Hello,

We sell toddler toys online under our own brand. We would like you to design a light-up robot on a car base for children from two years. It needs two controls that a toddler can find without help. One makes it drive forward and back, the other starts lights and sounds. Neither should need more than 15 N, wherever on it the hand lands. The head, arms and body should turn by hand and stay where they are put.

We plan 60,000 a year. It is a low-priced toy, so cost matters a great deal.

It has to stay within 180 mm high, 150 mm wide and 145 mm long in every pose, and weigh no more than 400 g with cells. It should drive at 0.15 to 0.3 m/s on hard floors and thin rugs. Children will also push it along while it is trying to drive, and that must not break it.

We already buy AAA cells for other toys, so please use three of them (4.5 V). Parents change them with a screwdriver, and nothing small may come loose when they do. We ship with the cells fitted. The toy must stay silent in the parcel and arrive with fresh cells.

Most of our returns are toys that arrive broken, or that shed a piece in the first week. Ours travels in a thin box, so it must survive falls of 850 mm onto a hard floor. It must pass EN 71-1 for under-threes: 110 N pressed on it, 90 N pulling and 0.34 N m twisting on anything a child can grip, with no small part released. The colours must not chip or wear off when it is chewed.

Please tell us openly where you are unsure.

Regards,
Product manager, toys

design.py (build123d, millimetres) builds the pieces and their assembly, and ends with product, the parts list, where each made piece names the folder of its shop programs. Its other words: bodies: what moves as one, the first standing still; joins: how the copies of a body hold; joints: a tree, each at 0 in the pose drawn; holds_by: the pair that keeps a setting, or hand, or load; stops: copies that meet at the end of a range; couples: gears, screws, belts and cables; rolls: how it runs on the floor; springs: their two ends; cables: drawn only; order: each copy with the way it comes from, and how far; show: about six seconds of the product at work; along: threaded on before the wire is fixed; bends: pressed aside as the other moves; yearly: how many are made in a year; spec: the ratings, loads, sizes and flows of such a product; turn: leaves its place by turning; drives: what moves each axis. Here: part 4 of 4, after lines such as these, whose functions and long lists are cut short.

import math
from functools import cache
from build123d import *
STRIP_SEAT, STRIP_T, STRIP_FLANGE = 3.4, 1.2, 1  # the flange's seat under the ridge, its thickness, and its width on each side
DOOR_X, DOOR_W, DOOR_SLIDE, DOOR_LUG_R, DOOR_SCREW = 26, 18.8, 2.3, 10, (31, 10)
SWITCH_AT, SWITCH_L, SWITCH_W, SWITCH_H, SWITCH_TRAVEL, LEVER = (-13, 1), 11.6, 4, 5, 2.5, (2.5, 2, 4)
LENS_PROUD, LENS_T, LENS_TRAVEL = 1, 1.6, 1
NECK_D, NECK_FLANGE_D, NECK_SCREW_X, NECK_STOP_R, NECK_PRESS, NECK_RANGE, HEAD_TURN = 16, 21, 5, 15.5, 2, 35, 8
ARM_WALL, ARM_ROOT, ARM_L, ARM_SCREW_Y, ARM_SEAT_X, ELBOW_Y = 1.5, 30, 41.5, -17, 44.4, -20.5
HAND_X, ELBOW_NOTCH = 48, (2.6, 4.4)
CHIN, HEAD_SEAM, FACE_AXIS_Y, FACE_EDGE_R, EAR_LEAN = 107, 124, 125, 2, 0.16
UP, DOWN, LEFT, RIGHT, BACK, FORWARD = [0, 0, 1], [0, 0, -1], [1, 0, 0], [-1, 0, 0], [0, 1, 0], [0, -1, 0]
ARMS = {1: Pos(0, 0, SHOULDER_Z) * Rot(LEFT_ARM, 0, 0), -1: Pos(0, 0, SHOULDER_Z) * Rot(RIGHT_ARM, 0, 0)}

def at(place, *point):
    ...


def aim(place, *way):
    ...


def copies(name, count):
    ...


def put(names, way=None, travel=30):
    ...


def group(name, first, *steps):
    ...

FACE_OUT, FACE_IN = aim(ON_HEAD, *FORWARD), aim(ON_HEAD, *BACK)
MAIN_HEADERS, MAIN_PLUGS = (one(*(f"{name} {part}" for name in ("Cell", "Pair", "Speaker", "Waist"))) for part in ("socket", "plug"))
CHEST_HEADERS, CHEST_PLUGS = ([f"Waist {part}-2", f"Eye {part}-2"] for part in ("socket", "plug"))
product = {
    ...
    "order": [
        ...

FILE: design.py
        group("torso", "Torso front-1", put("Chest lens-1", FORWARD), put("Diffuser-1", BACK, 40), put(copies("Lens screw", 2), BACK, 40), put("@chest boards", BACK), put(copies("Chest board screw", 2), BACK),
              put("Waist spigot-1", BACK), put("@left arm", BACK, 60), put("@right arm", BACK, 60), put("@head", BACK, 80), put(CHEST_PLUGS, BACK),
              put("Torso rear-1", BACK, 50), put(copies("Torso screw", 4), BACK, 45), put("@backpack", BACK)),
        group("top", "Base body-1", {"put": copies("Front strip", 2), "path": [[0, STRIP_SEAT, 0], [0, 0, -60]]}, put("Waist friction ring-1", UP), put("@torso", UP), put(copies("Waist screw", 2), DOWN, 60)),
        group("door", "Cell door-1", put("Screw keeper-1", UP)),
        put("Chassis-1"), put("Door insert-1", UP), put(copies("Link contact", 2) + copies("Pole contact", 2), UP), put(copies("Contact screw", 4), UP),
        put("@idler", UP), put("Idler clamp-1", UP), put(copies("Idler screw", 2), UP), put("Switch cap-1", UP), put("@main board", UP, 45), put(copies("Main board screw", 2), UP),
        put("@gearbox", UP, 50), put(copies("Wing screw", 4), UP, 40), put("@left panel", UP, 50), put("Right panel-1", UP, 50), put(MAIN_PLUGS, UP),
        put("@top", UP, 70), put(copies("Base screw", 4), DOWN, 50), put(copies("Cell", 3), DOWN),
        {"put": ["@door"], "path": [[DOOR_SLIDE, 0, 0], [0, 0, -20]]}, put("Door screw-1", DOWN),  # the screw is already captive in the door, which hooks in and swings shut
    ],
    "show": [
        {"move": {"power": SWITCH_TRAVEL}, "seconds": 0.2},
        {"move": {"neck.slide": -NECK_PRESS}, "seconds": 0.3},
        {"move": {"neck.slide": 0}, "light": True, "seconds": 0.3},
        {"move": {"axle": 450, "waist": 14, "neck.turn": 20, "left shoulder": -32, "right shoulder": 5}, "seconds": 1.5},
        {"move": {"axle": 900, "waist": -14, "neck.turn": -36, "left shoulder": 0, "right shoulder": -30}, "seconds": 1.5},
        {"move": {"chest button": LENS_TRAVEL}, "seconds": 0.3},
        {"move": {"chest button": 0}, "seconds": 0.3},
        {"move": {"axle": 0, "waist": 0, "neck.turn": 0, "left shoulder": 0, "right shoulder": 0}, "seconds": 1.6},
        {"move": {"power": 0}, "light": False, "seconds": 0.2},
    ],
    "spec": {
        "size": [None, None, 160], "volts": 4.5, "grams": 300,
        "loads": [  # the compression, tension and torque tests of EN 71-1
            {"on": "Head shell-1", "newtons": 110, "way": DOWN, "at": [0, 0, 155]},
            {"on": "Chest lens-1", "newtons": 110, "way": BACK},
            {"on": "Chin-1", "newtons": 90, "way": UP, "at": [0, 0, HEAD_SEAM]},
            *[{"on": "Left inner arm-1", "newtons": 90, "way": aim(ARMS[1], *way), "at": at(ARMS[1], HAND_X, -ARM_L, 0)} for way in (FORWARD, UP, LEFT)],
            {"on": "Large eye centre-1", "newtons": 90, "way": FACE_OUT},
            {"on": "Large eye centre-1", "newtons": 110, "way": FACE_IN},
            {"on": "Left panel-1", "newtons": 110, "way": RIGHT, "at": [51, 25, 31]},
            {"on": "Backpack-1", "newtons": 90, "way": BACK},
            *[{"joint": joint, "newton_metres": 0.34} for joint in ("waist", "left shoulder", "right shoulder", "neck.turn")],
        ],
    },
}
